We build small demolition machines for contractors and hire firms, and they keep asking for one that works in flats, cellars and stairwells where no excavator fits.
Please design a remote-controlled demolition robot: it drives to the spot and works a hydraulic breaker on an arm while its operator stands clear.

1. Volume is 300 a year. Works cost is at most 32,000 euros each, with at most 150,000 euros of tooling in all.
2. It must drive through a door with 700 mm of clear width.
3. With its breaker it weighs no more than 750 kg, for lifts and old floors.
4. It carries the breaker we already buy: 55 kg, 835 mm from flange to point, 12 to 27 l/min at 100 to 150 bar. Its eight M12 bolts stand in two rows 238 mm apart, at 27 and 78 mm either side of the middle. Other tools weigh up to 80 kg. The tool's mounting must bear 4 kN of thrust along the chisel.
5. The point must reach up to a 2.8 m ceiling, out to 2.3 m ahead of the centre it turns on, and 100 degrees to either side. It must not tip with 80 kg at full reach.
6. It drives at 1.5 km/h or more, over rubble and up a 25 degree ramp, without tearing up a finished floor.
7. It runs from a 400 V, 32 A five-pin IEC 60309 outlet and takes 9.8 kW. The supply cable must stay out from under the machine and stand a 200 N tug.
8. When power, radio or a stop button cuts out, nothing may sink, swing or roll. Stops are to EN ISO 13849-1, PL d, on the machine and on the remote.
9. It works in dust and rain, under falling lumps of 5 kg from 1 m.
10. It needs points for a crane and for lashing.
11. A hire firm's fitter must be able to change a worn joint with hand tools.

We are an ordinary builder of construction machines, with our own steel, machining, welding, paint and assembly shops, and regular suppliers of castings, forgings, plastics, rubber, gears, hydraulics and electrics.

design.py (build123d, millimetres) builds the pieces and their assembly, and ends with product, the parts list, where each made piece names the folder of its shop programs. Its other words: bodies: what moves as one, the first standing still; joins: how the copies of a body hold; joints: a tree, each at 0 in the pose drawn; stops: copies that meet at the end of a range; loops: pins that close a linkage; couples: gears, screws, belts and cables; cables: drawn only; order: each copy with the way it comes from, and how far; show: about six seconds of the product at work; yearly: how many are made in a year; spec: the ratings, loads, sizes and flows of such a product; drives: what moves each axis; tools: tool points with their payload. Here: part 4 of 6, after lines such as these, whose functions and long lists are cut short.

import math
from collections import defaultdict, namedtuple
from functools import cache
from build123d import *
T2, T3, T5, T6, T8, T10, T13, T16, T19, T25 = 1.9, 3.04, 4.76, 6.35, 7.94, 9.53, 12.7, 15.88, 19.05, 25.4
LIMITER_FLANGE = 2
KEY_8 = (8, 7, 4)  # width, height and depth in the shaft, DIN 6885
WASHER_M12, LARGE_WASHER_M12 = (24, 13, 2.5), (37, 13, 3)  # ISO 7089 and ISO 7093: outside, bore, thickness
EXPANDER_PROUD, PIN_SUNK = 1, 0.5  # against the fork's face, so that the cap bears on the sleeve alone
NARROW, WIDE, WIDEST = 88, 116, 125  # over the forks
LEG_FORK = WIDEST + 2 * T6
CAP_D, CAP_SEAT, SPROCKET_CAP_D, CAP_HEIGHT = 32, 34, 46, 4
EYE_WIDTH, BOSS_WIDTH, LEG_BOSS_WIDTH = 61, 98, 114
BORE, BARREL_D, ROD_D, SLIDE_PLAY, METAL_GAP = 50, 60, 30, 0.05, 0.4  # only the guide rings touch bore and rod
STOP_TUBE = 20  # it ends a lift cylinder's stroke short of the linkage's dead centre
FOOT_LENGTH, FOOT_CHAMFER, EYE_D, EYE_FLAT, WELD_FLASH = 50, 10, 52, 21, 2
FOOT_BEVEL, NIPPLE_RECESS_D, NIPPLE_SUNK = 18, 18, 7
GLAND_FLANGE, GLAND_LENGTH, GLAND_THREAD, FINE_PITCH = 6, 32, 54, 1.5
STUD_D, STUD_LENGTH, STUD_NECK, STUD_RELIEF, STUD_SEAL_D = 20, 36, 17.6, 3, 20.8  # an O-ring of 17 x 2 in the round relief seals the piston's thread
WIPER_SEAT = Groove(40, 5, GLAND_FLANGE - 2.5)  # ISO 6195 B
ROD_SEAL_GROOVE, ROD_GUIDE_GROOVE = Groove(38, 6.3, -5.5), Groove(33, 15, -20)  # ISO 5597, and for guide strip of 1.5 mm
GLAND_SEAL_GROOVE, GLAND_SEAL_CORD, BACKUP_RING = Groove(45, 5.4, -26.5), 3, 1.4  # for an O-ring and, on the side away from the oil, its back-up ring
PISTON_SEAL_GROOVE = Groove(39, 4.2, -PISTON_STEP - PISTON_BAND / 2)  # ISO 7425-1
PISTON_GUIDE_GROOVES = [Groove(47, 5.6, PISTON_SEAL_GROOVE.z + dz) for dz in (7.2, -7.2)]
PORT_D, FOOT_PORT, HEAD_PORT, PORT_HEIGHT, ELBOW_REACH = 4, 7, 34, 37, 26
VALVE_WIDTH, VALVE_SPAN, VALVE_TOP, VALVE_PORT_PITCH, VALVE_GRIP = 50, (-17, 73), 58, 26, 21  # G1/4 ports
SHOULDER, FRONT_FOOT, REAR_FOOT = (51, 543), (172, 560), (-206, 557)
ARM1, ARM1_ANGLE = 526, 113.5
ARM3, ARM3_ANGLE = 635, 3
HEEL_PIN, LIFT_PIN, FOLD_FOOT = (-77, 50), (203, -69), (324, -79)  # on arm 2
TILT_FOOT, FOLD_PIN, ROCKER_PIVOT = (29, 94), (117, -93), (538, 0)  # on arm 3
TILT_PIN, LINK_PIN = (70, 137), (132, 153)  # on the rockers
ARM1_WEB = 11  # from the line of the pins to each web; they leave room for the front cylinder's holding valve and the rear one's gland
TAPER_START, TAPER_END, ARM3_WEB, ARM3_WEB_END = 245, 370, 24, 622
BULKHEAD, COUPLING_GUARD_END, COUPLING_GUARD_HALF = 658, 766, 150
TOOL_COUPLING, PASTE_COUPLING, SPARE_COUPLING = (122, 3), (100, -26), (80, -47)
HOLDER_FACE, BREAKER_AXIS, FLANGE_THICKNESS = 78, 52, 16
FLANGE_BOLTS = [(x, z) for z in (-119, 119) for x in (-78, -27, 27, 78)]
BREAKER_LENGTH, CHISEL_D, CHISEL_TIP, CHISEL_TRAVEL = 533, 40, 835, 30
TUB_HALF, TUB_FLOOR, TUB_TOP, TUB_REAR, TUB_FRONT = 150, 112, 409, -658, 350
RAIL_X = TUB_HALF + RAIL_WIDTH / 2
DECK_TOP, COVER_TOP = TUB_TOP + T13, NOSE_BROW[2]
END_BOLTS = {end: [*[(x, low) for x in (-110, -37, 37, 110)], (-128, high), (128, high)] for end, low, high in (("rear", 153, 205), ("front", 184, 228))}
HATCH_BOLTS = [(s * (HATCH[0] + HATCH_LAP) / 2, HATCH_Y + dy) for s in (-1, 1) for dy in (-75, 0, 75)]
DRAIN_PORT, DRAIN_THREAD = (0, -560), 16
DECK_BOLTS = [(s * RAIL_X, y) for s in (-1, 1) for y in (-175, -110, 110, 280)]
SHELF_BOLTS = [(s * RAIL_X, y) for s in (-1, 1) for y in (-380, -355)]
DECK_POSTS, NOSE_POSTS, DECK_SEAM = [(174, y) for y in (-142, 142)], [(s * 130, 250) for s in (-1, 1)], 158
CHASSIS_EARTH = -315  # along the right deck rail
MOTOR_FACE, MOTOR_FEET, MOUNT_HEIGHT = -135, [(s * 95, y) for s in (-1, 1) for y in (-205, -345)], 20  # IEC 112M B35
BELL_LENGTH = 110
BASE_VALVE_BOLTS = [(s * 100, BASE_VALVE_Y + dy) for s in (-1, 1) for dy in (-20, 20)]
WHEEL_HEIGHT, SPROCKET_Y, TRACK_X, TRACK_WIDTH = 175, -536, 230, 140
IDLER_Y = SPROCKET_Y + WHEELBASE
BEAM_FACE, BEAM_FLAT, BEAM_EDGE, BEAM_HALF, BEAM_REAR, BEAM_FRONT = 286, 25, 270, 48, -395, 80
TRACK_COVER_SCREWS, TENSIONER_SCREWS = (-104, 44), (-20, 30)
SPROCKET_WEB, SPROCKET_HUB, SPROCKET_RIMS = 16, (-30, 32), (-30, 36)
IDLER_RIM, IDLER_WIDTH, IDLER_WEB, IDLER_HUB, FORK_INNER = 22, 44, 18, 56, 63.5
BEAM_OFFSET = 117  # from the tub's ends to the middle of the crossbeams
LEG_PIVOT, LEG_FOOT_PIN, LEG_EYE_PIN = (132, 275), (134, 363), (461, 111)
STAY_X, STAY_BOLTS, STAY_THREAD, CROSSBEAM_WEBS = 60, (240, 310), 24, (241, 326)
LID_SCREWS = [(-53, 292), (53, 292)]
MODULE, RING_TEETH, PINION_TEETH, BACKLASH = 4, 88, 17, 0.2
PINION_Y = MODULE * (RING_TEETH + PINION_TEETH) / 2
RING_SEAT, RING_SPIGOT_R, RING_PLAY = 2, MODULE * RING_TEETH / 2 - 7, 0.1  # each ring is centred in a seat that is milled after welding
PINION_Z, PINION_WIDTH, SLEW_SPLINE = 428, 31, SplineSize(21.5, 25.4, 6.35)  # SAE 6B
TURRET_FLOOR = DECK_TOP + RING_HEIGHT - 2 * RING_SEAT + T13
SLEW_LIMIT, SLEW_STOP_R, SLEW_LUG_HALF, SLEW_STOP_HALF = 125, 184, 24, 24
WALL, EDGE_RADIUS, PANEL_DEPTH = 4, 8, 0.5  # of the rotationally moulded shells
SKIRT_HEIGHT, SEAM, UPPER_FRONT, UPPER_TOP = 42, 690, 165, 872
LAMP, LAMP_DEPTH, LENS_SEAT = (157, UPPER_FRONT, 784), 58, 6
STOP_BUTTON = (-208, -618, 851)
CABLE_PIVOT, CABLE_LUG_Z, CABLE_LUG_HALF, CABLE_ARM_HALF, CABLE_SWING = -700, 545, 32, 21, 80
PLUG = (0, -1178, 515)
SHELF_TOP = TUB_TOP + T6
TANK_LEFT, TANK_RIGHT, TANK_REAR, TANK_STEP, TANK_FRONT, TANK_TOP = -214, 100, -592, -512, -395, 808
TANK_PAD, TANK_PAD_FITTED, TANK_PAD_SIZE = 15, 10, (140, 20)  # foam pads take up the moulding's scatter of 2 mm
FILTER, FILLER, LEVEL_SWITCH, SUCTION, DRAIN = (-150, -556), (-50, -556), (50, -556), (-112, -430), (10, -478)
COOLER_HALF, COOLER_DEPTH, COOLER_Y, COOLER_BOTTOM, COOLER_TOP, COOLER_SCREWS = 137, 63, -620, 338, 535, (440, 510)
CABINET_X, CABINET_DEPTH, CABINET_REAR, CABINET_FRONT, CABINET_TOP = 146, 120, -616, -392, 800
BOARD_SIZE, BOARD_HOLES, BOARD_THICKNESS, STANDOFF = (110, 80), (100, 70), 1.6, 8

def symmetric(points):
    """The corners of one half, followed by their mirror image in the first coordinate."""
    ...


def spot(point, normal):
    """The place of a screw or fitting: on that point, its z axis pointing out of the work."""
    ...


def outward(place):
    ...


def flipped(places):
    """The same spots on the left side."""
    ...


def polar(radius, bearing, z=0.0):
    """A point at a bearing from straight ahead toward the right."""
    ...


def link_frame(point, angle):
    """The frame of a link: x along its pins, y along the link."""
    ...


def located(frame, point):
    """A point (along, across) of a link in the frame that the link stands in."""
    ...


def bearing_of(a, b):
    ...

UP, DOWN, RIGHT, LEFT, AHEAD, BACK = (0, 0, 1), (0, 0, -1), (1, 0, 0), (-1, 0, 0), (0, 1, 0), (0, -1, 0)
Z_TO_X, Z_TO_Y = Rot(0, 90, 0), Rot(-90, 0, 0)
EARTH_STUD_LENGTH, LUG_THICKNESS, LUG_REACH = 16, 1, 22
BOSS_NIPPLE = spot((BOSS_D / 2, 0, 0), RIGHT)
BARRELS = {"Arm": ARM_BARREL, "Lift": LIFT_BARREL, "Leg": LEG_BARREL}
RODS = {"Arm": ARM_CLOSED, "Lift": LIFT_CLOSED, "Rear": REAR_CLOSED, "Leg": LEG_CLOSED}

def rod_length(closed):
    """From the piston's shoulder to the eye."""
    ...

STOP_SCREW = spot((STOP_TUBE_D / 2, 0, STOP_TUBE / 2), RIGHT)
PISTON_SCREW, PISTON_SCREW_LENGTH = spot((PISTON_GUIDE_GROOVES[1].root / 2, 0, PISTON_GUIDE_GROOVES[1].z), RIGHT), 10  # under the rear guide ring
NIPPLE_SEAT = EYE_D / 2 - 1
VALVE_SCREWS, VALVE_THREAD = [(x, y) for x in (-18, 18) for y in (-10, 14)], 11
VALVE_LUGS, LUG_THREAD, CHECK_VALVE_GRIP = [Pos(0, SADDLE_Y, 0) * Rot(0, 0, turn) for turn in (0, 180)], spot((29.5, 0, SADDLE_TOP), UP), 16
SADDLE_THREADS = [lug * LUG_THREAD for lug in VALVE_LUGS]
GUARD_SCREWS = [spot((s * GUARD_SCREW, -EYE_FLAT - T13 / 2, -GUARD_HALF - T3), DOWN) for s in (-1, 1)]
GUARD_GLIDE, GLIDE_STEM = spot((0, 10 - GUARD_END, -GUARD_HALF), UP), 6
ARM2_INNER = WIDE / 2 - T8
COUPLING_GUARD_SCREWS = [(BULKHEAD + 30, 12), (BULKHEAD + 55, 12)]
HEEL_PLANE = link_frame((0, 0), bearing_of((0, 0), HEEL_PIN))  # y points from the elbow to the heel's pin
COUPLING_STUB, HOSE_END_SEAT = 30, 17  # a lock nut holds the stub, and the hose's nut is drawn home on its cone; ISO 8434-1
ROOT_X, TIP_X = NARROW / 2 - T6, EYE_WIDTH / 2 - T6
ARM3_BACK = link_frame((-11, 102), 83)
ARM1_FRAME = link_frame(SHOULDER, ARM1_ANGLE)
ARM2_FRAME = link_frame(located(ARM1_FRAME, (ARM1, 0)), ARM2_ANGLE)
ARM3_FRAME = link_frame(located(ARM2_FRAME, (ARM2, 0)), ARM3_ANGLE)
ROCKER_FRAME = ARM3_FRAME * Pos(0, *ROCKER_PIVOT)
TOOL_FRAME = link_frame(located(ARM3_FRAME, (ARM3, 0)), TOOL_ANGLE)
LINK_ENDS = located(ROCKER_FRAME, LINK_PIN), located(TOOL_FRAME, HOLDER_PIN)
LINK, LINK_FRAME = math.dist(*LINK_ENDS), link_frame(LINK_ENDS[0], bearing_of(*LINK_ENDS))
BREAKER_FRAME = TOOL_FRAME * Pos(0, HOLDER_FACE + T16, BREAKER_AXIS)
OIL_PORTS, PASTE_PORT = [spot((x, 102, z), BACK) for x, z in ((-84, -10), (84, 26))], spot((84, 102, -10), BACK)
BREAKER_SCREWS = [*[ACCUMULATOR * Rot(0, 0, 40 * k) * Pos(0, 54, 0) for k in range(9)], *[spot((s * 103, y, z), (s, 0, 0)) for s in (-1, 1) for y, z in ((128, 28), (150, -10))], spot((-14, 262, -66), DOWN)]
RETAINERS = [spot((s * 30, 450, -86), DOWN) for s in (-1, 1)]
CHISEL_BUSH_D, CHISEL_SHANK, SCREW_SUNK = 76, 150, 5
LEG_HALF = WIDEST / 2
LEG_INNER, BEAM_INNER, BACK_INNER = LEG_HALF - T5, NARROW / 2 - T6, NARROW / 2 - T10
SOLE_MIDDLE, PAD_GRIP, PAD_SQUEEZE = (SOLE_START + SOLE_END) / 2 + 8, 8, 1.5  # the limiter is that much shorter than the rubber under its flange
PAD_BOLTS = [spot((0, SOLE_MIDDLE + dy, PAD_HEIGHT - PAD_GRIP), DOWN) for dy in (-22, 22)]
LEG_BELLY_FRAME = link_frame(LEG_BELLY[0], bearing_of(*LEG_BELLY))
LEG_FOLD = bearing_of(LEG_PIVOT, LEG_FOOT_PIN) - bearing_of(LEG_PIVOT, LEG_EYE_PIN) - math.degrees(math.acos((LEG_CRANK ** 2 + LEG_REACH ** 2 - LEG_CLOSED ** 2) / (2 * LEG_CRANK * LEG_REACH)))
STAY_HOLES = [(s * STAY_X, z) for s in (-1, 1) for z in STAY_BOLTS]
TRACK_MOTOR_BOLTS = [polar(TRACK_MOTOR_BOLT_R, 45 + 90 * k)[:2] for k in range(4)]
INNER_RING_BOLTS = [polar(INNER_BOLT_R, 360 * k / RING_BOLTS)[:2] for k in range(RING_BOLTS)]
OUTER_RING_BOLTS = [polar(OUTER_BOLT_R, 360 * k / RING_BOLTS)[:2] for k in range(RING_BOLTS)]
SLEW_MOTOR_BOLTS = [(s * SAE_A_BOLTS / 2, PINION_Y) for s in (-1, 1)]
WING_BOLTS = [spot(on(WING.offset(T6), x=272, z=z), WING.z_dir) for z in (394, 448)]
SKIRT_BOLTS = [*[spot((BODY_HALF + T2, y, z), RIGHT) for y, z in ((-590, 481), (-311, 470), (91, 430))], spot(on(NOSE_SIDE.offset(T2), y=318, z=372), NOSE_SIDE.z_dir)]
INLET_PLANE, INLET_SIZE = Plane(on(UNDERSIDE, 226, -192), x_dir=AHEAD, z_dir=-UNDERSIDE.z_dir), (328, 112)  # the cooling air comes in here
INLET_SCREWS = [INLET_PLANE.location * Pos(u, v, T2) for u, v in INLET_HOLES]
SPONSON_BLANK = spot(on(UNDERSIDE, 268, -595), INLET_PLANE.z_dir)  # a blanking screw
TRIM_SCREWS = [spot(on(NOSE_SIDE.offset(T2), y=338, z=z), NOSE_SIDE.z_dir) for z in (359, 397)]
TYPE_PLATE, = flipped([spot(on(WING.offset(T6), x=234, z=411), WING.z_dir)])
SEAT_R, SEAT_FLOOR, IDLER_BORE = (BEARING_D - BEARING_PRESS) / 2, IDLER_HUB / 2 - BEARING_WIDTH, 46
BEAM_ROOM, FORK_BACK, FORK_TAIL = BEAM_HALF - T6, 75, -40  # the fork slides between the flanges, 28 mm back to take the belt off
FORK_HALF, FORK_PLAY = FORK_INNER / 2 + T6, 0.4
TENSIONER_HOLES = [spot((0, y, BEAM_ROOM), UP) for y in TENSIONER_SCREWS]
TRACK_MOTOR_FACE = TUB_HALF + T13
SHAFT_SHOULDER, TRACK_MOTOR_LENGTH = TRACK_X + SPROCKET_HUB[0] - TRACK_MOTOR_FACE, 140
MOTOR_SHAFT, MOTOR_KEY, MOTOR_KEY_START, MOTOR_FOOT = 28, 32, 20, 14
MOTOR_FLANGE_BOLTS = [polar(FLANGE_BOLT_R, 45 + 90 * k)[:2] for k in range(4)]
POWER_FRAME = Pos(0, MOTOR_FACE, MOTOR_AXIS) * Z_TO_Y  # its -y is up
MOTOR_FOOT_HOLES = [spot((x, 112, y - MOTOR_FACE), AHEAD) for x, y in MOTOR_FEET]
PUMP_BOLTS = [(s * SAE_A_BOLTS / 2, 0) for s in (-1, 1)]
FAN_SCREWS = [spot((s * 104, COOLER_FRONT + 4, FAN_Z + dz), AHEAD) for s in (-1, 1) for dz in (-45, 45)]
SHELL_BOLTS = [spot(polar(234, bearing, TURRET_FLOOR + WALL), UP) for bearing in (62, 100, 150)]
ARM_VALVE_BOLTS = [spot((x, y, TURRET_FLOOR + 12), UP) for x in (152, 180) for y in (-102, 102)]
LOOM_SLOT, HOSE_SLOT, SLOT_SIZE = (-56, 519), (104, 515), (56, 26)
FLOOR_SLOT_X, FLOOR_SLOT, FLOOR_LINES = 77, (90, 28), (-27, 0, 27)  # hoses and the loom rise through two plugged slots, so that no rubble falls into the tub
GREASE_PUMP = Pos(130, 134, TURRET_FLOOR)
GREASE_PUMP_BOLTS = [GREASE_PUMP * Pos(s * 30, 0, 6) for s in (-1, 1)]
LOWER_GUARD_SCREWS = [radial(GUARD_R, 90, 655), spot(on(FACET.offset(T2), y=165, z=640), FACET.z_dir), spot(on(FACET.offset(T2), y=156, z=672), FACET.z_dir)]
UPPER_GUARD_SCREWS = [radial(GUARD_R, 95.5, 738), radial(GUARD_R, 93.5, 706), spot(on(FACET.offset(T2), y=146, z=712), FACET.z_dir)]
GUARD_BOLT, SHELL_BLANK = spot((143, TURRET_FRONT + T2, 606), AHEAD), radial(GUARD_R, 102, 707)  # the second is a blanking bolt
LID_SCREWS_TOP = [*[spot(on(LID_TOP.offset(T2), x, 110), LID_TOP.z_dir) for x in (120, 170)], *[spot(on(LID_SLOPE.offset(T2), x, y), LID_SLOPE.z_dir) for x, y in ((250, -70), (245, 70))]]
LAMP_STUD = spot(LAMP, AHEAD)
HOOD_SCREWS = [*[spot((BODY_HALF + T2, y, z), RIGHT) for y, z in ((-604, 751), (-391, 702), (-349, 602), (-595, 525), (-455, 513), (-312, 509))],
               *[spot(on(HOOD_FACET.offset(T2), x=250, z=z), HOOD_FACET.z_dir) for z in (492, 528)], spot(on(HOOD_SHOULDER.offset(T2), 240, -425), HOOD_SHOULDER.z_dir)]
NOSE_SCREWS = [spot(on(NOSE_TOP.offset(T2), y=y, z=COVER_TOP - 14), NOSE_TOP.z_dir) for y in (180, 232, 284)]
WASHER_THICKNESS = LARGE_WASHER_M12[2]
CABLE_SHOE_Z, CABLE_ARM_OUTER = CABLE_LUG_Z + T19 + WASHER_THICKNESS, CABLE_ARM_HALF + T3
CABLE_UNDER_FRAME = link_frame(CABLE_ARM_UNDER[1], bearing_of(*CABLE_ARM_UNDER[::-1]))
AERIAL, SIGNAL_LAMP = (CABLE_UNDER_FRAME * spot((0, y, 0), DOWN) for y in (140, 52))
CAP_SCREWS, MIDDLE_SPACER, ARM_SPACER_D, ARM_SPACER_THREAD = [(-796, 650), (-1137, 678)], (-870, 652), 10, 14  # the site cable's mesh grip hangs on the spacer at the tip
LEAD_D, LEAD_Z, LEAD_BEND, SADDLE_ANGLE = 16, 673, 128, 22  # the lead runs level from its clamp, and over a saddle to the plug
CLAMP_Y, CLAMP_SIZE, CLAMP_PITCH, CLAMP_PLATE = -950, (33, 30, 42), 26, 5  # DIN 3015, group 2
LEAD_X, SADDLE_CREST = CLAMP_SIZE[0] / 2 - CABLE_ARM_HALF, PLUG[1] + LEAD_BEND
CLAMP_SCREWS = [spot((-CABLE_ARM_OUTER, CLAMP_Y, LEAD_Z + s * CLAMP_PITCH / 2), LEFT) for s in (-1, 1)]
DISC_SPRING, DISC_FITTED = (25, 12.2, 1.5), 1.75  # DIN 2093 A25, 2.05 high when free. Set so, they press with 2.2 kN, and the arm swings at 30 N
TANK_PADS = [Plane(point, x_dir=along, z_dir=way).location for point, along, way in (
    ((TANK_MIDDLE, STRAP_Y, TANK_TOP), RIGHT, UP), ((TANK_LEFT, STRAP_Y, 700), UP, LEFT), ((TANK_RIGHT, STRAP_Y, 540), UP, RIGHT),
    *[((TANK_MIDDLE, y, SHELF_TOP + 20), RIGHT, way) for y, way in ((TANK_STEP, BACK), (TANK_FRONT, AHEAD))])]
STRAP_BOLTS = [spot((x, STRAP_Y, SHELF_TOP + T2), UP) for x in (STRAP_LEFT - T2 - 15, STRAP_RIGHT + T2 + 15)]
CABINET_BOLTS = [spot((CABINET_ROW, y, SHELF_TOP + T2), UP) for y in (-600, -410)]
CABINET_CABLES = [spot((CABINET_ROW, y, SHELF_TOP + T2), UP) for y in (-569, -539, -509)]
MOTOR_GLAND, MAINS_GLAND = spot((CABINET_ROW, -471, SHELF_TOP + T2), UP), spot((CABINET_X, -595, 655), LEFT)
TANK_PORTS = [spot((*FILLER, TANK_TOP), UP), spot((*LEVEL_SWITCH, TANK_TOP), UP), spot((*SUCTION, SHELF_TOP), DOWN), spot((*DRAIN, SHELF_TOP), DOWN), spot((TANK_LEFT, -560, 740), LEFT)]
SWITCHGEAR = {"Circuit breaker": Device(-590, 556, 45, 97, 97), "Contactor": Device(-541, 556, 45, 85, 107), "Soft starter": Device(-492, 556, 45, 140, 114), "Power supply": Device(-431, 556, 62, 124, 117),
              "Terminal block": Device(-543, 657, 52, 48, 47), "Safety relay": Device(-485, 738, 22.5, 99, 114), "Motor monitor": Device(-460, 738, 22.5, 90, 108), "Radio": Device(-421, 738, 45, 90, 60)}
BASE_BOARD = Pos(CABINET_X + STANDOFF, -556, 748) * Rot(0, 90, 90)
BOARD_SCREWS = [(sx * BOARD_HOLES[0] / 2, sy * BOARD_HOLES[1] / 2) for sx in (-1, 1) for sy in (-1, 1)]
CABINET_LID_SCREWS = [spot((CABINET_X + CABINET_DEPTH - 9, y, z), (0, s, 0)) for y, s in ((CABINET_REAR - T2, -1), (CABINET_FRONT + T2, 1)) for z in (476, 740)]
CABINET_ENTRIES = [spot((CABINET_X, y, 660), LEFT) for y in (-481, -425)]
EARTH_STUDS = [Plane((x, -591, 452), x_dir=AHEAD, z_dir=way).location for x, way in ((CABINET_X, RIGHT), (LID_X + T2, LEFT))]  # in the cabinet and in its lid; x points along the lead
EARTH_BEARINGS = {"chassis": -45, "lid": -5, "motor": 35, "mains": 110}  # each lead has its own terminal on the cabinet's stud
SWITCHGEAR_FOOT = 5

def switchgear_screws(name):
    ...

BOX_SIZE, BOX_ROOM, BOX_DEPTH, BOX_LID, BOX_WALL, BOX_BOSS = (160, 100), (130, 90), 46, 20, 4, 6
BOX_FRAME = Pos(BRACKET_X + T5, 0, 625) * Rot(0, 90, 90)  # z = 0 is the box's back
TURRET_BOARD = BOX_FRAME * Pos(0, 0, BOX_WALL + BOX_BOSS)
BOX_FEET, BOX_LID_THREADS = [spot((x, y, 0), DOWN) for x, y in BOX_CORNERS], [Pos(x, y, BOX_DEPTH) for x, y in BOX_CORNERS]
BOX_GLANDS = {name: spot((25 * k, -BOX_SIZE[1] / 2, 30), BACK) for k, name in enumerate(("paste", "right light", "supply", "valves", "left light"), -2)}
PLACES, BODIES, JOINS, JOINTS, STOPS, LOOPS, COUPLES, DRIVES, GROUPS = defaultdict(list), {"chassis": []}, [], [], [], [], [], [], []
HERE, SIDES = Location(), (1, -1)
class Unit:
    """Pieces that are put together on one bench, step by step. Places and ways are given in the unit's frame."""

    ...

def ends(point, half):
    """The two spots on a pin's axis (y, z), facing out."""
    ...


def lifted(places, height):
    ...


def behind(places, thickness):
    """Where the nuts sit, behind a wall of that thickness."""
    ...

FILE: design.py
def plate_pair(unit, piece, outer, thickness, frame=HERE, way=None, **more):
    """Two side plates, that far over their outer faces."""
    return [unit.put(piece, frame * Pos(x, 0, 0), way or out, **more)[0] for x, out in ((outer / 2 - thickness, RIGHT), (-outer / 2, LEFT))]


def weld_boss(unit, piece, point, width, nipple, plates=(), frame=HERE, way=None):
    """nipple: the angle at which its grease nipple points, from the link's length toward its top."""
    place = frame * link_frame(point, nipple + 90) * Z_TO_X
    boss_copy = unit.put(piece, place, way, weld=plates)
    unit.seats.append((boss_copy, [frame * face for face in ends(point, width / 2)], place * BOSS_NIPPLE))
    return boss_copy


def washered(unit, piece, places, **more):
    """M12 bolts or nuts on hardened washers."""
    unit.each("Washer M12", places, **more)
    unit.each(piece, lifted(places, WASHER_M12[2]), **more)


def cover_nuts(unit, screws, wall, piece="Rivet nut"):
    unit.each(piece, lifted(screws, -T2), stake=wall)


def pin_rings(unit, piece, thickness, points, inner, plates, way, frame=HERE):
    """Rings on the inner faces of a fork's right and left plate."""
    for point in points:
        for place, plate in zip(ends(point, inner - thickness), plates):
            unit.put(piece, frame * place, way, weld=[plate])


def pivot(unit, body, frame, point, fork, plates, screw="Bolt M10x20", way=None):
    """A pin that two expander sleeves lock in the fork's right and left plate, which belong to body."""
    unit.put({NARROW: "Short pin", WIDE: "Middle pin", WIDEST: "Long pin", LEG_FORK: "Leg pin"}[fork], frame * Pos(0, *point) * Z_TO_X, way, body)
    faces = [frame * place for place in ends(point, fork / 2 + EXPANDER_PROUD)]
    JOINS.extend([*pair, "press"] for pair in zip(unit.each("Expander sleeve", faces, body=body), plates))
    unit.each("Pin cap", faces, body=body)
    unit.each(screw, lifted(faces, CAP_HEIGHT), body=body)


def hinge(name, parent, child, frame, span=None, axis=RIGHT, **more):
    turned = Unit(name, child, frame)
    JOINTS.append({"name": name, "type": "hinge", "on": parent, "moves": child, "at": turned.at(0, 0, 0), "axis": turned.way(axis), **({"range": list(span)} if span else {}), **more})


def drive(joint, by, rated, peak, speed, **more):
    DRIVES.append({"joint": joint, "by": by, "rated": round(rated), "peak": round(peak), "speed": speed, **more})


WORKING_BAR, PEAK_BAR, EFFICIENCY = 200, 250, 0.92
PISTON_AREA, RING_AREA = math.pi / 4 * BORE ** 2, math.pi / 4 * (BORE ** 2 - ROD_D ** 2)


def cylinder(name, size, parent, child, foot, eye, base=HERE, swing=None, guard=False, flip=False, pulls=True, rod_size=None):
    """A double-acting cylinder from its foot on parent to its eye on child. Its range is all that its piston can travel."""
    closed, room, length = RODS[rod_size or size], BARRELS[size], math.dist(foot, eye)
    stroke = room - STUD_LENGTH - GLAND_LENGTH - STOP_TUBE * (size == "Lift")
    frame = base * link_frame(foot, bearing_of(foot, eye)) * Rot(0, 180 * flip, 0)
    along = lambda y: Pos(0, y, 0) * Z_TO_Y
    mouth, shoulder = FOOT_LENGTH / 2 + room, length - EYE_FLAT - rod_length(closed)
    ram, plunger = Unit(name, f"{name} barrel", frame), Unit(f"{name} rod", f"{name} rod", frame)
    gland, piston = Unit(f"{name} gland", ram.body, frame), Unit(f"{name} piston", plunger.body, frame)

    block = ram.put("Leg cylinder foot" if size == "Leg" else "Cylinder foot", Z_TO_X)
    tube = ram.put(f"{size} barrel", along(FOOT_LENGTH / 2), weld=block)
    ram.put("Port elbow", Pos(0, mouth - HEAD_PORT, 0), weld=tube)
    if size == "Leg":
        ram.put("Port elbow", Pos(0, FOOT_LENGTH / 2 + FOOT_PORT, 0) * Rot(0, 0, 180), weld=tube)
        ram.each("Valve lug", VALVE_LUGS, weld=tube)
        ram.put("Foot hood", way=DOWN, weld=block)
    ram.each("Bush", ends((0, 0), EYE_WIDTH / 2), press=block)
    ram.put("Grease nipple", spot((0, 0, NIPPLE_SUNK * (size != "Leg") - BARREL_D / 2), DOWN))
    if size == "Leg":  # the valves go on after welding and coating
        ram.put("Check valve")
        ram.each("Socket screw M6x25", lifted(SADDLE_THREADS, CHECK_VALVE_GRIP))
    else:
        ram.put("Holding valve")
        ram.each("Socket screw M6x30", [Pos(x, y, BARREL_D / 2 + VALVE_GRIP) for x, y in VALVE_SCREWS])

    eye_frame = Pos(0, length, 0) * Rot(0, 180 * (not guard), 0)  # its nipple stays within reach
    head = plunger.put("Rod eye", eye_frame * Z_TO_X)
    shaft = plunger.put(f"{rod_size or size} rod", along(shoulder), BACK, weld=head)
    if guard:
        plunger.put("Guard collar", Pos(0, length, 0), BACK, weld=head)
    plunger.each("Bush", ends((length, 0), EYE_WIDTH / 2), press=head)
    plunger.put("Grease nipple", eye_frame * spot((0, 0, -NIPPLE_SEAT), DOWN))
    head_cap = gland.put("Gland", along(mouth))
    gland.put("Back-up ring", along(mouth + GLAND_SEAL_GROOVE.z + GLAND_SEAL_GROOVE.width / 2 - BACKUP_RING), BACK, travel=15)
    gland.put("Gland seal", along(mouth + GLAND_SEAL_GROOVE.z - BACKUP_RING / 2), BACK)
    gland.put("Rod seal", along(mouth + ROD_SEAL_GROOVE.z), press=head_cap)
    gland.put("Rod guide ring", along(mouth + ROD_GUIDE_GROOVE.z), BACK, travel=30)
    gland.put("Wiper", along(mouth + WIPER_SEAT.z), press=head_cap)
    disc = bumper = piston.put("Piston", along(shoulder))
    piston.put("Piston seal", along(shoulder + PISTON_SEAL_GROOVE.z))
    piston.put("Piston guide ring", along(shoulder + PISTON_GUIDE_GROOVES[0].z), travel=20)
    plunger.take(gland, BACK)
    if size == "Lift":
        bumper = plunger.put("Stop tube", along(shoulder), BACK)
        plunger.put("Set screw", along(shoulder) * STOP_SCREW * Pos(0, 0, -SLIDE_PLAY / 2), travel=10)
    plunger.put("Stud seal", along(shoulder - STUD_RELIEF / 2), BACK)
    plunger.take(piston, BACK)
    plunger.put("Piston screw", along(shoulder) * spot((STUD_D / 2 + PISTON_SCREW_LENGTH, 0, PISTON_SCREW.position.Z), RIGHT), travel=20)
    plunger.put("Piston guide ring", along(shoulder + PISTON_GUIDE_GROOVES[1].z), BACK, travel=20)
    ram.take(plunger, AHEAD)
    if guard:
        shield = Unit(f"{name} guard", plunger.body, frame * Pos(0, length, 0))
        shield.put("Guard glide", GUARD_GLIDE, snap=shield.put("Rod guard"))
        ram.take(shield, DOWN, 150)
        ram.each("Screw M6x12", [Pos(0, length, 0) * place for place in GUARD_SCREWS], body=plunger.body)

    hinge(f"{name} foot", parent, ram.body, frame, swing)
    span = [round(closed - length, 1), round(closed + stroke - length, 1)]
    JOINTS.append({"name": f"{name} stroke", "type": "slide", "on": ram.body, "moves": plunger.body, "at": ram.at(0, mouth, 0), "axis": ram.way(AHEAD), "range": span})
    STOPS.extend({"joint": f"{name} stroke", "at": at, "between": pair} for at, pair in zip(span, (shaft + block, bumper + head_cap)))
    LOOPS.append({"between": [plunger.body, child], "at": ram.at(0, length, 0), "axis": ram.way(RIGHT)})
    area = RING_AREA if pulls else PISTON_AREA  # weight only ever presses on the legs' cylinders and the front one
    drive(f"{name} stroke", tube + disc, *[bar / 10 * area * EFFICIENCY for bar in (WORKING_BAR, PEAK_BAR)], 40 if size == "Leg" else 90, brake=True)  # the holding valve locks it
    ram.mouth = mouth
    return ram


# ---- The welded tub with its track frames

robot = Unit("robot", "chassis")
floor = robot.put("Tub floor")
walls = plate_pair(robot, "Tub side", 2 * TUB_HALF, T6, weld=floor)
robot.put("End frame", Pos(0, TUB_REAR + T13, 0), weld=floor + walls)
robot.put("Front frame", Pos(0, TUB_FRONT, 0), weld=walls)
for s, wall, hand in zip(SIDES, walls, ("Right", "Left")):
    out, axles = (s, 0, 0), Pos(0, 0, WHEEL_HEIGHT) * Rot(0, 90 - 90 * s, 0)
    robot.put("Deck rail", Pos(s * RAIL_X, 0, 0), out, weld=[wall])
    sponson = robot.put(f"{hand} sponson", way=out, weld=[wall])
    robot.each("Nut M8", behind(SKIRT_BOLTS if s > 0 else flipped(SKIRT_BOLTS), T2 + T3), weld=sponson, travel=30)
    robot.put("Motor pad", axles * Pos(TUB_HALF, SPROCKET_Y, 0) * Z_TO_X, weld=[wall])
    flanges = robot.each("Beam flange", [axles * Pos(0, 0, z) for z in (BEAM_ROOM, -BEAM_HALF)], out, weld=[wall])[::s]
    robot.put("Top guide", Pos(s * TRACK_X, 0, WHEEL_HEIGHT), out, weld=flanges[:1])
    robot.put("Skid", Pos(s * TRACK_X, 0, WHEEL_HEIGHT), out, weld=flanges[1:])
    robot.put("Fork guide", axles, out, weld=flanges)
    robot.put("Tensioner stop", Pos(s * TRACK_X, 0, WHEEL_HEIGHT), out, weld=flanges[:1])
    face = Unit(f"{hand.lower()} track beam", "chassis", axles)
    beam = face.put("Track beam", weld=flanges)
    face.each("Nut M8", [spot((BEAM_FACE - T5, y, 0), LEFT) for y in TRACK_COVER_SCREWS], weld=beam, travel=10)
    face.put("Fork slide", way=LEFT, weld=beam)
    robot.take(face, out, 150)
robot.put("Drain port", Pos(*DRAIN_PORT, TUB_FLOOR + T6), travel=350)
for s, its in zip(SIDES, (list, flipped)):
    robot.each("Inlet grille", [Plane(place.position, x_dir=AHEAD, z_dir=outward(place)).location for place in its([INLET_PLANE.location])], travel=12, then=(s * 300, 0, 0))
    robot.each("Screw M6x8", its([*INLET_SCREWS, SPONSON_BLANK]), then=(s * 300, 0, 0))

# ---- Tracks

TRACK_TORQUE, TRACK_SPEED = 500, 290  # 315 cm3 at 110 bar and 16 l/min: 2.2 km/h; a slope of 30 degrees takes 230 N m. The valve's section is limited to 140 bar, which gives the peak
for s, hand in zip(SIDES, ("right", "left")):
    out, axles, middle = (s, 0, 0), Pos(0, 0, WHEEL_HEIGHT) * Rot(0, 90 - 90 * s, 0), Pos(s * TRACK_X, 0, WHEEL_HEIGHT)
    face, hub, wheel = axles * Pos(TRACK_MOTOR_FACE, SPROCKET_Y, 0) * Z_TO_X, axles * Pos(TRACK_X, SPROCKET_Y, 0) * Z_TO_X, f"{hand} sprocket"
    motor = robot.step([robot.copy("Track motor", face), robot.copy("Track motor shaft", face * Pos(0, 0, SHAFT_SHOULDER), wheel)], out)
    robot.each("Bolt M10x25", [face * Pos(x, y, 13) for x, y in TRACK_MOTOR_BOLTS])
    sprocket = robot.put("Sprocket", hub, body=wheel)
    robot.put("Sprocket cap", hub * Pos(0, 0, SPROCKET_HUB[1]), body=wheel)
    robot.put("Bolt M10x20", hub * Pos(0, 0, SPROCKET_HUB[1] + CAP_HEIGHT), body=wheel)

    fork, idler = Unit(f"{hand} idler fork", "chassis", middle), Unit(f"{hand} idler wheel", f"{hand} idler", middle)
    rim = idler.put("Idler", Pos(0, IDLER_Y, 0) * Z_TO_X)
    for place in ends((IDLER_Y, 0), SEAT_FLOOR):
        outer_ring, _ = idler.step([idler.copy("Bearing outer ring", place), idler.copy("Bearing inner ring", place, "chassis")], outward(place))
        JOINS.append([outer_ring, *rim, "press"])
    idler.put("Idler axle", Pos(0, IDLER_Y, 0) * Z_TO_X, body="chassis")
    idler.each("Idler spacer", ends((IDLER_Y, 0), IDLER_HUB / 2), body="chassis")
    fork.put("Fork tie", way=DOWN, weld=plate_pair(fork, "Fork arm", 2 * FORK_HALF, T6, weld=fork.put("Fork bridge")))
    fork.take(idler, AHEAD)
    fork.each("Screw M10x20", ends((IDLER_Y, 0), FORK_HALF))
    fork.put("Track tensioner", way=BACK)
    robot.take(fork, AHEAD)
    robot.each("Bolt M8x16", [middle * place for place in lifted(TENSIONER_HOLES, T6)])
    belt, = robot.wind("Rubber track", [middle])  # it is endless, and is levered over the wheels with the idler let back
    robot.put("Track cover", axles, out)
    robot.each("Bolt M8x16", [axles * spot((BEAM_FACE + T2, y, 0), RIGHT) for y in TRACK_COVER_SCREWS])

    hinge(f"{hand} track", "chassis", wheel, middle * Pos(0, SPROCKET_Y, 0), axis=LEFT)
    hinge(f"{hand} idler", "chassis", idler.body, middle * Pos(0, IDLER_Y, 0), axis=LEFT)
    COUPLES.append({"follows": f"{hand} idler", "drive": f"{hand} track", "between": rim + sprocket, "belt": belt})
    drive(f"{hand} track", motor, TRACK_TORQUE, TRACK_TORQUE * 1.25, TRACK_SPEED, brake=True)

# ---- End plates with the outriggers

LEG_RANGE, LEG_SWING = (-3.4, round(LEG_FOLD - 0.05, 1)), (-115, 4)
LEG_RAMS = {}

for end, sign, tub_end in (("rear", -1, TUB_REAR), ("front", 1, TUB_FRONT)):
    module = Unit(f"{end} end", "chassis")
    beam = Pos(0, tub_end + sign * BEAM_OFFSET, 0) * Rot(0, 0, 90 + 90 * sign)  # its y points toward the tub
    away, legs = (0, sign, 0), [beam * Rot(0, 0, -90 * s) for s in SIDES]
    end_plate = module.put(f"{end.title()} plate")
    stays = module.each("Crossbeam stay", [beam * Pos(s * STAY_X, NARROW / 2, 0) for s in SIDES], away, weld=end_plate)
    inner_plate = module.put("Crossbeam back", beam * Pos(0, NARROW / 2, 0), away, weld=stays)
    webs = module.each("Crossbeam web", [beam * Pos(0, 0, z) for z in CROSSBEAM_WEBS], away, weld=inner_plate)
    plates = inner_plate + module.put("Crossbeam plate", beam * Pos(0, -BEAM_INNER, 0), away, weld=webs)
    for s, frame in zip(SIDES, legs):
        for ring, x, plate in zip(("Back pin ring", "Thin pin ring"), (T3 - BACK_INNER, BEAM_INNER - T6), plates):
            module.put(ring, frame * spot((s * x, *LEG_FOOT_PIN), (s * x, 0, 0)), UP, weld=[plate])
        weld_boss(module, "Leg boss", LEG_PIVOT, LEG_BOSS_WIDTH, -90, plates, frame, away)
    if end == "rear":
        cable_lug = module.put("Cable lug", way=BACK, weld=end_plate)
        lug_cheeks = plate_pair(module, "Lug cheek", 2 * (CABLE_LUG_HALF + T6), T6, weld=end_plate + cable_lug)
        module.put("Grille", way=AHEAD, weld=end_plate)
        plate_pair(module, "Cooler bracket", 2 * (COOLER_HALF + T3), T3, way=AHEAD, weld=end_plate)
    else:
        module.put("Hose cover", beam, weld=webs[1:])
    module.press_bushes()
    if end == "rear":
        module.put("Type plate", Plane(TYPE_PLATE.position, x_dir=UP, z_dir=outward(TYPE_PLATE)).location, glue=end_plate)
        module.put("Oil cooler", way=AHEAD)
        module.each("Screw M6x12", [place for z in COOLER_SCREWS for place in ends((COOLER_Y, z), COOLER_HALF + T3)])
        module.put("Cooler fan", way=AHEAD)
        module.each("Screw M4x16", FAN_SCREWS)
    robot.take(module, away)
    robot.each("Bolt M10x20", [spot((x, tub_end + sign * T6, z), away) for x, z in END_BOLTS[end]])
    robot.each("Bolt M10x40", [spot((x, tub_end - sign * T13, z), (0, -sign, 0)) for x, z in STAY_HOLES], travel=150, then=(0, 0, 500))
    if end == "rear":
        robot.each("Bolt M10x25", wing_bolts := WING_BOLTS + flipped(WING_BOLTS))
        robot.each("Lock nut M10", behind(wing_bolts, T6 + T3))

    for s, frame in zip(SIDES, legs):
        name = f"{end} {'right' if outward(frame * Z_TO_Y).X > 0 else 'left'} leg"
        leg = Unit(name, name, frame)
        shell = leg.put("Leg shell")
        eye_rings = leg.each("Leg pin ring", ends(LEG_EYE_PIN, LEG_INNER - T25), DOWN, weld=shell)
        pivot_rings = leg.each("Leg pivot ring", ends(LEG_PIVOT, LEG_HALF), weld=shell)
        belly = Unit(f"{name} belly", name, frame * LEG_BELLY_FRAME)
        lugs = belly.each("Leg stop", [Pos(s * (NARROW - T6) / 2, 0, 0) for s in SIDES], weld=belly.put("Leg belly", weld=shell))
        leg.take(belly, DOWN, 150)
        leg.put("Sole plate", way=DOWN, weld=shell)
        leg.put("Foot pad", way=DOWN)
        leg.each("Limiter M8", lifted(PAD_BOLTS, -PAD_SQUEEZE), travel=30)
        leg.each("Bolt M8x20", lifted(PAD_BOLTS, LIMITER_FLANGE - PAD_SQUEEZE))
        ram = LEG_RAMS[name] = cylinder(f"{name} cylinder", "Leg", "chassis", name, LEG_FOOT_PIN, LEG_EYE_PIN, frame, LEG_SWING, flip=True, pulls=False)
        leg.take(ram, (0, *(Vector(LEG_FOOT_PIN) - Vector(LEG_EYE_PIN)))[:3])
        pivot(leg, name, HERE, LEG_EYE_PIN, WIDE, eye_rings, screw="Screw M10x20")
        robot.take(leg, leg.way(AHEAD))
        pivot(robot, "chassis", frame, LEG_FOOT_PIN, NARROW, plates[::-s], way=away)
        pivot(robot, name, frame, LEG_PIVOT, LEG_FORK, pivot_rings, way=away)
        hinge(name, "chassis", name, frame * Pos(0, *LEG_PIVOT), LEG_RANGE)
        STOPS.append({"joint": name, "at": LEG_RANGE[1], "between": [lugs[0], plates[::-s][0]]})
    robot.put("Crossbeam lid", beam * Pos(0, -NARROW / 2, 0), away)
    robot.each("Screw M6x10", [beam * spot((x, -NARROW / 2 - T3, z), BACK) for x, z in LID_SCREWS])

# ---- Power unit and the chassis' valves

power = Unit("power unit", "chassis", POWER_FRAME)
motor = power.step([power.copy("Electric motor"), power.copy("Electric motor shaft", body="pump shaft")], UP)
power.put("Key 8x7x32", Pos(MOTOR_SHAFT / 2 - KEY_8[2], 0, MOTOR_KEY_START), RIGHT, "pump shaft")
power.put("Jaw coupling", body="pump shaft")
power.put("Bell housing")
power.each("Bolt M12x45", flange_bolts := [Pos(x, y, 14) for x, y in MOTOR_FLANGE_BOLTS])
for nut, (x, y) in zip(behind(flange_bolts, 2 * 14), MOTOR_FLANGE_BOLTS):
    power.each("Lock nut M12", [nut], travel=18, then=(x, y, 0))
power.step([power.copy("Pump", Pos(0, 0, BELL_LENGTH)), power.copy("Pump shaft", Pos(0, 0, BELL_LENGTH), "pump shaft")], UP)
power.each("Bolt M10x25", [Pos(x, y, BELL_LENGTH + 12) for x, y in PUMP_BOLTS])
power.each("Motor mount", [place * Rot(180, 0, 0) for place in MOTOR_FOOT_HOLES], AHEAD)
power.each("Lock nut M10", behind(MOTOR_FOOT_HOLES, MOTOR_FOOT))
robot.take(power, UP)
robot.put("Chassis valve block")
robot.each("Bolt M10x16", [spot((x, y, TUB_FLOOR), DOWN) for x, y in MOTOR_FEET])
robot.each("Bolt M8x16", [spot((x, y, TUB_FLOOR), DOWN) for x, y in BASE_VALVE_BOLTS])
robot.put("Belly hatch", way=DOWN)
robot.each("Bolt M8x12", [spot((x, y, TUB_FLOOR - T5), DOWN) for x, y in HATCH_BOLTS])
hinge("pump", "chassis", "pump shaft", POWER_FRAME, axis=UP)
drive("pump", motor, 28, 70, 2900 * 6)  # 32 l/min; above 142 bar the pump's power limiter cuts the flow back, which leaves 0.2 kW of the supply for the 24 V circuits

# ---- Slew drive

SLEW_MOTOR_TORQUE = 230  # 160 cm3 at 100 bar
SLEW_STOP_BEARING = 180 - SLEW_LIMIT - sum(math.degrees(math.atan(half / SLEW_STOP_R)) for half in (SLEW_LUG_HALF, SLEW_STOP_HALF))
deck = Unit("slew drive", "chassis")
deck_plate, deck_posts = deck.put("Slew deck"), symmetric(DECK_POSTS)
deck.each("Cover post", [Pos(x, y, COVER_TOP - T2) for x, y in deck_posts + NOSE_POSTS], weld=deck_plate)
slew_stops = deck.each("Slew stop", [Rot(0, 0, -s * SLEW_STOP_BEARING) for s in SIDES], weld=deck_plate)
ring = deck.step([deck.copy("Inner slew ring", Pos(0, 0, DECK_TOP - RING_SEAT)), deck.copy("Outer slew ring", Pos(0, 0, DECK_TOP - RING_SEAT), "turret")], UP)
washered(deck, "Bolt M12x35", [spot((x, y, TUB_TOP), DOWN) for x, y in INNER_RING_BOLTS])
shaft = Pos(0, PINION_Y, PINION_Z) * Rot(0, 0, 90)
motor = deck.step([deck.copy("Slew motor", Pos(0, PINION_Y, TUB_TOP)), deck.copy("Slew motor shaft", shaft, "pinion")], DOWN)
deck.each("Bolt M10x25", [spot((x, y, TUB_TOP - 14), DOWN) for x, y in SLEW_MOTOR_BOLTS])
pinion = deck.put("Slew pinion", shaft, body="pinion")
deck.put("Pin cap", shaft * Pos(0, 0, PINION_WIDTH), body="pinion")
deck.put("Bolt M10x20", shaft * Pos(0, 0, PINION_WIDTH + CAP_HEIGHT), body="pinion")
robot.take(deck, UP)
robot.each("Bolt M10x25", [Pos(x, y, DECK_TOP) for x, y in DECK_BOLTS])
hinge("slew", "chassis", "turret", Pos(0, 0, DECK_TOP), (-SLEW_LIMIT, SLEW_LIMIT), UP)
hinge("slew pinion", "chassis", "pinion", shaft, axis=UP)
COUPLES.append({"follows": "slew pinion", "drive": "slew", "ratio": -RING_TEETH / PINION_TEETH, "between": pinion + ring[1:]})
drive("slew", motor, *[SLEW_MOTOR_TORQUE * k * EFFICIENCY * RING_TEETH / PINION_TEETH for k in (1, 1.3)], 34, brake=True)


# ---- Tank and electric cabinet

def control_board(unit, frame):
    unit.put("Control board", frame)
    unit.each("Screw M3x6", [frame * Pos(x, y, BOARD_THICKNESS) for x, y in BOARD_SCREWS])


shelf, tank, cabinet = Unit("shelf", "chassis"), Unit("tank", "chassis"), Unit("cabinet", "chassis")
vessel = tank.put("Oil tank")
for piece, place in zip(("Filler", "Level switch", "Suction stub", "Drain stub", "Sight glass"), TANK_PORTS):
    tank.put(piece, place, weld=vessel)
tank.put("Return filter", Pos(*FILTER, TANK_TOP), weld=vessel)
tank.each("Tank pad", TANK_PADS, glue=vessel)
lid = Unit("cabinet lid", "chassis")
box, door = cabinet.put("Cabinet"), lid.put("Cabinet lid")
cabinet_sides = [cabinet.put("Cabinet side", Pos(0, y, 0), way, weld=box) for y, way in ((CABINET_REAR + T2, BACK), (CABINET_FRONT, AHEAD))]
cabinet.each("Clinch nut", [place for piece in SWITCHGEAR for place in switchgear_screws(piece)], press=box)
for screws, wall in zip((CABINET_LID_SCREWS[:2], CABINET_LID_SCREWS[2:]), cabinet_sides):
    cover_nuts(cabinet, screws, wall, "Sheet rivet nut")
TERMINALS = {name: EARTH_STUDS[0] * Pos(0, 0, T2 + k * LUG_THICKNESS) * Rot(0, 0, bearing) for k, (name, bearing) in enumerate(EARTH_BEARINGS.items())}
LID_TERMINAL, CHASSIS_TERMINAL = EARTH_STUDS[1] * Pos(0, 0, T2), Pos(RAIL_X, CHASSIS_EARTH, TUB_TOP)
for unit, sheet, stud, terminals in zip((cabinet, lid), (box, door), EARTH_STUDS, (TERMINALS.values(), [LID_TERMINAL])):  # the paint is masked round each stud
    unit.put("Earth stud", stud, -outward(stud), press=sheet)
    for terminal in terminals:
        unit.put("Ring terminal", terminal)
    unit.put("Lock nut M6", terminal * Pos(0, 0, LUG_THICKNESS))
lid.put("Cabinet seal", way=LEFT, glue=door)
cabinet.each("Cabinet grommet", CABINET_CABLES + CABINET_ENTRIES)
for piece, place in (("Mains gland", MAINS_GLAND), ("Motor gland", MOTOR_GLAND)):
    cabinet.put(piece, place, travel=15)
    cabinet.each("Gland nut", behind([place], T2), travel=15)
cabinet.each("Standoff", [BASE_BOARD * Pos(x, y, -STANDOFF) for x, y in BOARD_SCREWS], LEFT, press=box)
control_board(cabinet, BASE_BOARD)
for piece in SWITCHGEAR:
    cabinet.put(piece, way=RIGHT)
    cabinet.each("Screw M4x10", behind(switchgear_screws(piece), T2 + SWITCHGEAR_FOOT), travel=100)
shelf.each("Tank stop", [Pos(0, y, 0) for y in (TANK_STEP - TANK_PAD_FITTED, TANK_FRONT + TANK_PAD_FITTED + T3)], weld=shelf.put("Shelf"))
shelf.take(cabinet, UP)
shelf.each("Screw M6x8", CABINET_BOLTS)
shelf.take(lid, RIGHT)
shelf.each("Screw M4x10", CABINET_LID_SCREWS)
shelf.take(tank, UP)
shelf.put("Tank strap")
shelf.each("Screw M6x8", STRAP_BOLTS)
robot.take(shelf, UP)
robot.each("Bolt M10x20", [Pos(x, y, SHELF_TOP) for x, y in SHELF_BOLTS])
robot.put("Ring terminal", CHASSIS_TERMINAL)
robot.put("Screw M6x12", CHASSIS_TERMINAL * Pos(0, 0, LUG_THICKNESS))

robot.each("Deck cover", [Pos(0, 0, COVER_TOP - T2 / 2) * Rot(0, 90 - 90 * s, 0) for s in SIDES], UP)
nose_cover = Unit("nose", "chassis")
cover_nuts(nose_cover, NOSE_SCREWS + flipped(NOSE_SCREWS), nose_cover.put("Nose cover"), "Sheet rivet nut")
robot.take(nose_cover, UP)
robot.each("Screw M6x12", [Pos(x, y, COVER_TOP) for x, y in deck_posts + NOSE_POSTS])

# ---- Turret

turret = Unit("turret", "turret")
floor = turret.put("Turret floor")
turret_cheeks = plate_pair(turret, "Turret cheek", WIDE, T8, weld=floor)
slew_lug = turret.put("Slew lug", Rot(0, 0, 180), DOWN, weld=floor)
for hand in ("Right", "Left"):
    turret.put(f"{hand} lifting post", weld=floor)
turret.put("Board bracket", weld=floor)
pin_rings(turret, "Turret pin ring", T19, (FRONT_FOOT, REAR_FOOT), ARM2_INNER, turret_cheeks, UP)
for x, out in ((WIDE / 2 - T8, RIGHT), (-WIDE / 2, LEFT)):
    turret.each("Slot grommet", [Pos(x, *slot) for slot in (LOOM_SLOT, HOSE_SLOT)], out, travel=20)
for s, hand in zip(SIDES, ("Right", "Left")):
    turret.put(f"{hand} floor grommet", Pos(s * FLOOR_SLOT_X, 0, TURRET_FLOOR), travel=30)
robot.take(turret, UP)
washered(robot, "Bolt M12x35", [Pos(x, y, TURRET_FLOOR) for x, y in OUTER_RING_BOLTS], body="turret")

# ---- Arm

ELBOW, KNUCKLE, WRIST = (located(frame, (0, 0)) for frame in (ARM2_FRAME, ARM3_FRAME, TOOL_FRAME))
FRONT_LINE, REAR_LINE = (FRONT_FOOT, located(ARM2_FRAME, LIFT_PIN)), (REAR_FOOT, located(ARM2_FRAME, HEEL_PIN))
FOLD_LINE, TILT_LINE = (located(ARM2_FRAME, FOLD_FOOT), located(ARM3_FRAME, FOLD_PIN)), (located(ARM3_FRAME, TILT_FOOT), located(ROCKER_FRAME, TILT_PIN))
ROCKER_PIN = located(ROCKER_FRAME, (0, 0))
front_ram = cylinder("front cylinder", "Lift", "turret", "arm 2", *FRONT_LINE, swing=(-58, 39), guard=True, pulls=False)
rear_ram = cylinder("rear cylinder", "Lift", "turret", "arm 2", *REAR_LINE, swing=(-59, 27), rod_size="Rear")
fold_ram = cylinder("fold cylinder", "Arm", "arm 2", "arm 3", *FOLD_LINE, swing=(-1, 8), guard=True)
tilt_ram = cylinder("tilt cylinder", "Arm", "arm 3", "rockers", *TILT_LINE, swing=(-3, 5), guard=True, flip=True)

arm1 = Unit("arm 1", "arm 1", ARM1_FRAME)
webs = arm1.put("Arm 1 web", Pos(0, 0, -ARM1_WEB - T5))
cheeks = plate_pair(arm1, "Arm 1 side", NARROW, T6, weld=webs)
webs += arm1.put("Arm 1 web", Pos(0, 0, ARM1_WEB), weld=cheeks)
for point, nipple in (((0, 0), -60), ((ARM1, 0), 0)):
    weld_boss(arm1, "Arm boss", point, BOSS_WIDTH, nipple, cheeks + webs)
arm1.press_bushes()

arm2 = Unit("arm 2", "arm 2", ARM2_FRAME)
arm2_sides = plate_pair(arm2, "Arm 2 side", WIDE, T8, weld=arm2.put("Arm 2 top"))
arm2.put("Arm 2 belly", way=DOWN, weld=arm2_sides)
heel_lugs = plate_pair(arm2, "Heel lug", NARROW, T13, HEEL_PLANE, BACK, weld=arm2.put("Heel plate", HEEL_PLANE, BACK, weld=arm2_sides))
pin_rings(arm2, "Arm pin ring", T19, (LIFT_PIN, FOLD_FOOT), ARM2_INNER, arm2_sides, DOWN)
coupling_guard = Unit("bulkhead", "arm 2", ARM2_FRAME)
plate_pair(coupling_guard, "Guard tab", WIDE + 2 * T3, T3, weld=coupling_guard.put("Coupling guard"))
arm2.take(coupling_guard, UP)
arm2.each("Bolt M8x12", [place for point in COUPLING_GUARD_SCREWS for place in ends(point, WIDE / 2 + T3)])

arm3 = Unit("arm 3", "arm 3", ARM3_FRAME)
webs = arm3.put("Arm 3 web", Pos(0, 0, -ARM3_WEB - T6))
arm3_sides = arm3.put("Arm 3 right side", way=RIGHT, weld=webs) + arm3.put("Arm 3 left side", way=LEFT, weld=webs)
arm3.put("Arm 3 web", Pos(0, 0, ARM3_WEB), weld=arm3_sides)
arm3.put("Arm 3 back", ARM3_BACK, weld=arm3_sides)
pin_rings(arm3, "Arm 3 pin ring", T6, [TILT_FOOT], ROOT_X, arm3_sides, UP)
pin_rings(arm3, "Arm 3 pin ring", T6, [FOLD_PIN], ROOT_X, arm3_sides, DOWN)
for piece, point, width in (("Arm boss", (0, 0), BOSS_WIDTH), ("Short boss", ROCKER_PIVOT, EYE_WIDTH), ("Arm boss", (ARM3, 0), BOSS_WIDTH)):
    weld_boss(arm3, piece, point, width, -90, arm3_sides)
arm3.press_bushes()

link = Unit("tool link", "tool link", LINK_FRAME)
cheeks = plate_pair(link, "Link plate", EYE_WIDTH, T8, weld=weld_boss(link, "Short boss", (0, 0), EYE_WIDTH, 45))
weld_boss(link, "Arm boss", (LINK, 0), BOSS_WIDTH, 135, cheeks)
link.press_bushes()

holder, breaker = Unit("tool holder", "tool", TOOL_FRAME), Unit("breaker", "tool", BREAKER_FRAME)
ears = plate_pair(holder, "Holder ear", WIDEST, T13, weld=holder.put("Holder plate", TOOL_FRAME.inverse() * BREAKER_FRAME))
nose = spot((0, BREAKER_LENGTH, 0), AHEAD)
hammer = [breaker.copy("Breaker"), breaker.copy("Chisel", nose, "chisel")]
fitted = [breaker.copy("Chisel bush", nose), *[breaker.copy("Chisel retainer", place) for place in RETAINERS]]
JOINS.extend([name, hammer[0], "press"] for name in fitted)  # as the breaker is sold; its retainers are held by spring plungers
breaker.step(hammer + fitted, AHEAD)
breaker.each("Breaker screw", lifted(BREAKER_SCREWS, -SCREW_SUNK), travel=25)
breaker.each("Port fitting", OIL_PORTS)
breaker.put("Paste fitting", PASTE_PORT)
breaker.take(holder, BACK)
washered(breaker, "Bolt M12x55", [spot((x, -T16, z), BACK) for x, z in FLANGE_BOLTS])  # the paint is masked under the washers
washered(breaker, "Breaker nut", [spot((x, FLANGE_THICKNESS, z), AHEAD) for x, z in FLANGE_BOLTS])

robot.take(arm1, UP)
pivot(robot, "turret", HERE, SHOULDER, WIDE, turret_cheeks)
for ram, (foot, _) in ((front_ram, FRONT_LINE), (rear_ram, REAR_LINE)):
    robot.take(ram, ram.way(AHEAD))
    pivot(robot, "turret", HERE, foot, WIDE, turret_cheeks)
robot.take(arm2, UP)
for point, length, plates in ((ELBOW, WIDE, arm2_sides), (FRONT_LINE[1], WIDE, arm2_sides), (REAR_LINE[1], NARROW, heel_lugs)):
    pivot(robot, "arm 2", HERE, point, length, plates)
robot.take(fold_ram, arm2.way(DOWN))
pivot(robot, "arm 2", HERE, FOLD_LINE[0], WIDE, arm2_sides)
robot.take(arm3, arm3.way((0, 1, 1)))
pivot(robot, "arm 2", HERE, KNUCKLE, WIDE, arm2_sides)
pivot(robot, "arm 3", HERE, FOLD_LINE[1], NARROW, arm3_sides)
robot.take(tilt_ram, UP)
pivot(robot, "arm 3", HERE, TILT_LINE[0], NARROW, arm3_sides)
rockers = plate_pair(robot, "Rocker", NARROW, T13, ROCKER_FRAME, body="rockers")
for point in (ROCKER_PIN, TILT_LINE[1]):
    pivot(robot, "rockers", HERE, point, NARROW, rockers)
robot.take(link, AHEAD)
pivot(robot, "rockers", HERE, LINK_ENDS[0], NARROW, rockers)
robot.take(breaker, breaker.way(AHEAD))
for point in (WRIST, LINK_ENDS[1]):
    pivot(robot, "tool", HERE, point, WIDEST, ears, screw="Holder bolt")
for piece, size, (x, z), sides in (("Spare coupling", "Small", SPARE_COUPLING, SIDES), ("Paste coupling", "Small", PASTE_COUPLING, [1]), ("Tool coupling", "Tool", TOOL_COUPLING, SIDES)):
    for part, y, way in ((piece, BULKHEAD, AHEAD), (f"{size} bulkhead nut", BULKHEAD - T3, BACK), (f"{size} hose end", BULKHEAD - COUPLING_STUB + HOSE_END_SEAT, BACK)):
        robot.each(part, [ARM2_FRAME * spot((s * x, y, z), way) for s in sides], body="arm 2", travel=35)

# These ranges are what the cylinders' strokes give. The front and the rear cylinder set arms 1 and 2 together,
# so the ends of those two come with both cylinders in or both out, not with the other joint at 0
hinge("arm 1", "turret", "arm 1", ARM1_FRAME, (-63.9, 27.4))
hinge("arm 2", "arm 1", "arm 2", ARM2_FRAME, (-68.4, 56))
hinge("arm 3", "arm 2", "arm 3", ARM3_FRAME, (-63.1, 49.6))
hinge("tool tilt", "arm 3", "tool", TOOL_FRAME, (-48, 115.6))
hinge("rockers", "arm 3", "rockers", ROCKER_FRAME, (-27, 81))
hinge("tool link", "rockers", "tool link", LINK_FRAME, (-49, 1))
LOOPS.append({"between": ["tool link", "tool"], "at": [0, *LINK_ENDS[1]], "axis": RIGHT})
JOINTS.append({"name": "chisel", "type": "slide", "on": "tool", "moves": "chisel", "at": breaker.at(0, BREAKER_LENGTH, 0), "axis": breaker.way(AHEAD), "range": [-CHISEL_TRAVEL, 0]})
STOPS.extend({"joint": "slew", "at": s * SLEW_LIMIT, "between": slew_lug + [stop]} for s, stop in zip(SIDES, slew_stops))
drive("chisel", hammer, 4000, 12000, 1500)  # the breaker's piston strikes the chisel, which the arm's feed of 4 kN pushes back

# ---- The turret's valves, board and covers

robot.put("Arm valve block", body="turret")
robot.each("Bolt M8x25", ARM_VALVE_BOLTS, body="turret")
robot.put("Grease pump", GREASE_PUMP, body="turret")
robot.each("Screw M6x16", GREASE_PUMP_BOLTS, body="turret")
node, node_lid = Unit("turret board", "turret", BOX_FRAME), Unit("board box lid", "turret", BOX_FRAME)
node.put("Board box")
for name, place in BOX_GLANDS.items():
    node.put("Loom gland" if name in ("supply", "valves") else "Lead gland", place, travel=15)
control_board(node, BOX_FRAME.inverse() * TURRET_BOARD)
node_lid.put("Board box gasket", way=DOWN, glue=node_lid.put("Board box lid"))  # as it is sold
node.take(node_lid, UP, 60)
node.each("Screw M4x30", lifted(BOX_LID_THREADS, BOX_LID))
robot.take(node, UP)
robot.each("Screw M6x12", [BOX_FRAME * place for place in lifted(BOX_FEET, T5)], body="turret")
for s, hand, its in zip(SIDES, ("Right", "Left"), (list, flipped)):
    tub, top, (stud,) = Unit(f"{hand.lower()} turret shell", "turret"), Unit(f"{hand.lower()} turret top", "turret"), its([LAMP_STUD])
    cover_nuts(tub, its(LOWER_GUARD_SCREWS), shell := tub.put(f"{hand} lower shell"))
    cover_nuts(tub, its([GUARD_BOLT]), shell, "Large rivet nut")
    robot.take(tub, (s, 0, 0))
    robot.each("Limiter M6", its(SHELL_BOLTS), body="turret", travel=SEAM - TURRET_FLOOR + 30)
    robot.each("Screw M6x16", lifted(its(SHELL_BOLTS), LIMITER_FLANGE), body="turret", travel=SEAM - TURRET_FLOOR + 30)
    cover_nuts(top, its(UPPER_GUARD_SCREWS + LID_SCREWS_TOP), shell := top.put(f"{hand} upper shell"))
    cover_nuts(top, its([SHELL_BLANK]), shell, "Large rivet nut")
    top.each("Bolt M6x16", lifted(its([SHELL_BLANK]), -T2))
    JOINS.append([*top.step([top.copy("Headlight", stud), top.copy("Headlight lens", stud * Pos(0, 0, LAMP_DEPTH - LENS_SEAT))], AHEAD), "glue"])  # as it is sold
    top.each("Limiter M10", behind([stud], WALL), travel=60, then=(0, 0, -120))
    top.each("Lock nut M10", behind([stud], WALL + LIMITER_FLANGE), travel=60, then=(0, 0, -120))
    top.put(f"{hand} turret lid")
    top.each("Screw M4x12", its(LID_SCREWS_TOP))
    robot.take(top, UP)
    robot.put(f"{hand} turret guard", way=polar(1, s * 50), body="turret")
    robot.each("Screw M4x12", its(LOWER_GUARD_SCREWS + UPPER_GUARD_SCREWS), body="turret")
    robot.each("Bolt M6x16", its([GUARD_BOLT]), body="turret")

# ---- Rear housing, side frames and nose trims

hood = Unit("rear housing", "chassis")

cover_nuts(hood, HOOD_SCREWS + flipped(HOOD_SCREWS), hood.put("Hood"))
hood.put("Stop button", spot(STOP_BUTTON, BACK))
hood.each("Stop button nut", behind([spot(STOP_BUTTON, BACK)], WALL), travel=50, then=(0, 0, -450))
hood.put("Hood grommet", way=DOWN, travel=250)
robot.take(hood, UP)
for hand, out in (("Right", RIGHT), ("Left", LEFT)):
    robot.put(f"{hand} side frame", way=out)
    robot.put(f"{hand} nose trim", way=out)
robot.each("Bolt M8x12", SKIRT_BOLTS + flipped(SKIRT_BOLTS))
robot.each("Screw M4x12", HOOD_SCREWS + flipped(HOOD_SCREWS))
robot.each("Screw M4x10", NOSE_SCREWS + TRIM_SCREWS + flipped(NOSE_SCREWS + TRIM_SCREWS))

# ---- Cable arm

boom = Unit("cable arm", "cable arm")
cheeks = plate_pair(boom, "Cable arm side", 2 * CABLE_ARM_OUTER, T3, weld=(shoe := boom.put("Cable shoe")))
boom.put("Cable arm floor", CABLE_UNDER_FRAME, DOWN, weld=cheeks)
boom.put("Lead rest", weld=cheeks)
boom.put("Aerial", AERIAL)
boom.put("Signal lamp", SIGNAL_LAMP)
clamp = Pos(LEAD_X, CLAMP_Y, LEAD_Z)
for place in (clamp * Rot(0, -90, 0), clamp * Z_TO_X):
    boom.put("Lead clamp", place, UP)
boom.put("Lead clamp plate", clamp * Z_TO_X * Pos(0, 0, CLAMP_SIZE[0] / 2), UP)
boom.each("Screw M6x40", CLAMP_SCREWS)
boom.each("Arm spacer", [Pos(0, *point) * Z_TO_X for point in (MIDDLE_SPACER, *CAP_SCREWS)], UP)
boom.put("Cable arm top")
boom.each("Screw M6x12", ends(MIDDLE_SPACER, CABLE_ARM_OUTER) + [place for point in CAP_SCREWS for place in ends(point, CABLE_ARM_OUTER + T2)])
washer = robot.put("Friction washer", Pos(0, CABLE_PIVOT, CABLE_LUG_Z + T19))
robot.take(boom, UP)
stack = Pos(0, CABLE_PIVOT, CABLE_SHOE_Z + T6)
for piece, height, upturned in (("Friction washer", WASHER_THICKNESS, False), ("Large washer M12", WASHER_THICKNESS, False), ("Disc spring", DISC_FITTED, False), ("Disc spring", DISC_FITTED, True), ("Large washer M12", WASHER_THICKNESS, False)):
    robot.put(piece, stack * Pos(0, 0, height) * Rot(180, 0, 0) if upturned else stack, UP)
    stack *= Pos(0, 0, height)
robot.put("Bolt M12x55", stack)
robot.put("Lock nut M12", spot((0, CABLE_PIVOT, CABLE_LUG_Z), DOWN))
robot.step([robot.copy(piece, Pos(*PLUG), "plug") for piece in ("Mains plug", "Mains plug gland")], DOWN)
hinge("cable arm", "chassis", "cable arm", Pos(0, CABLE_PIVOT, CABLE_SHOE_Z), (-CABLE_SWING, CABLE_SWING), UP, holds_by=washer + shoe)
STOPS.extend({"joint": "cable arm", "at": s * CABLE_SWING, "between": list(pair)} for s, pair in zip(SIDES, zip(cheeks, lug_cheeks)))
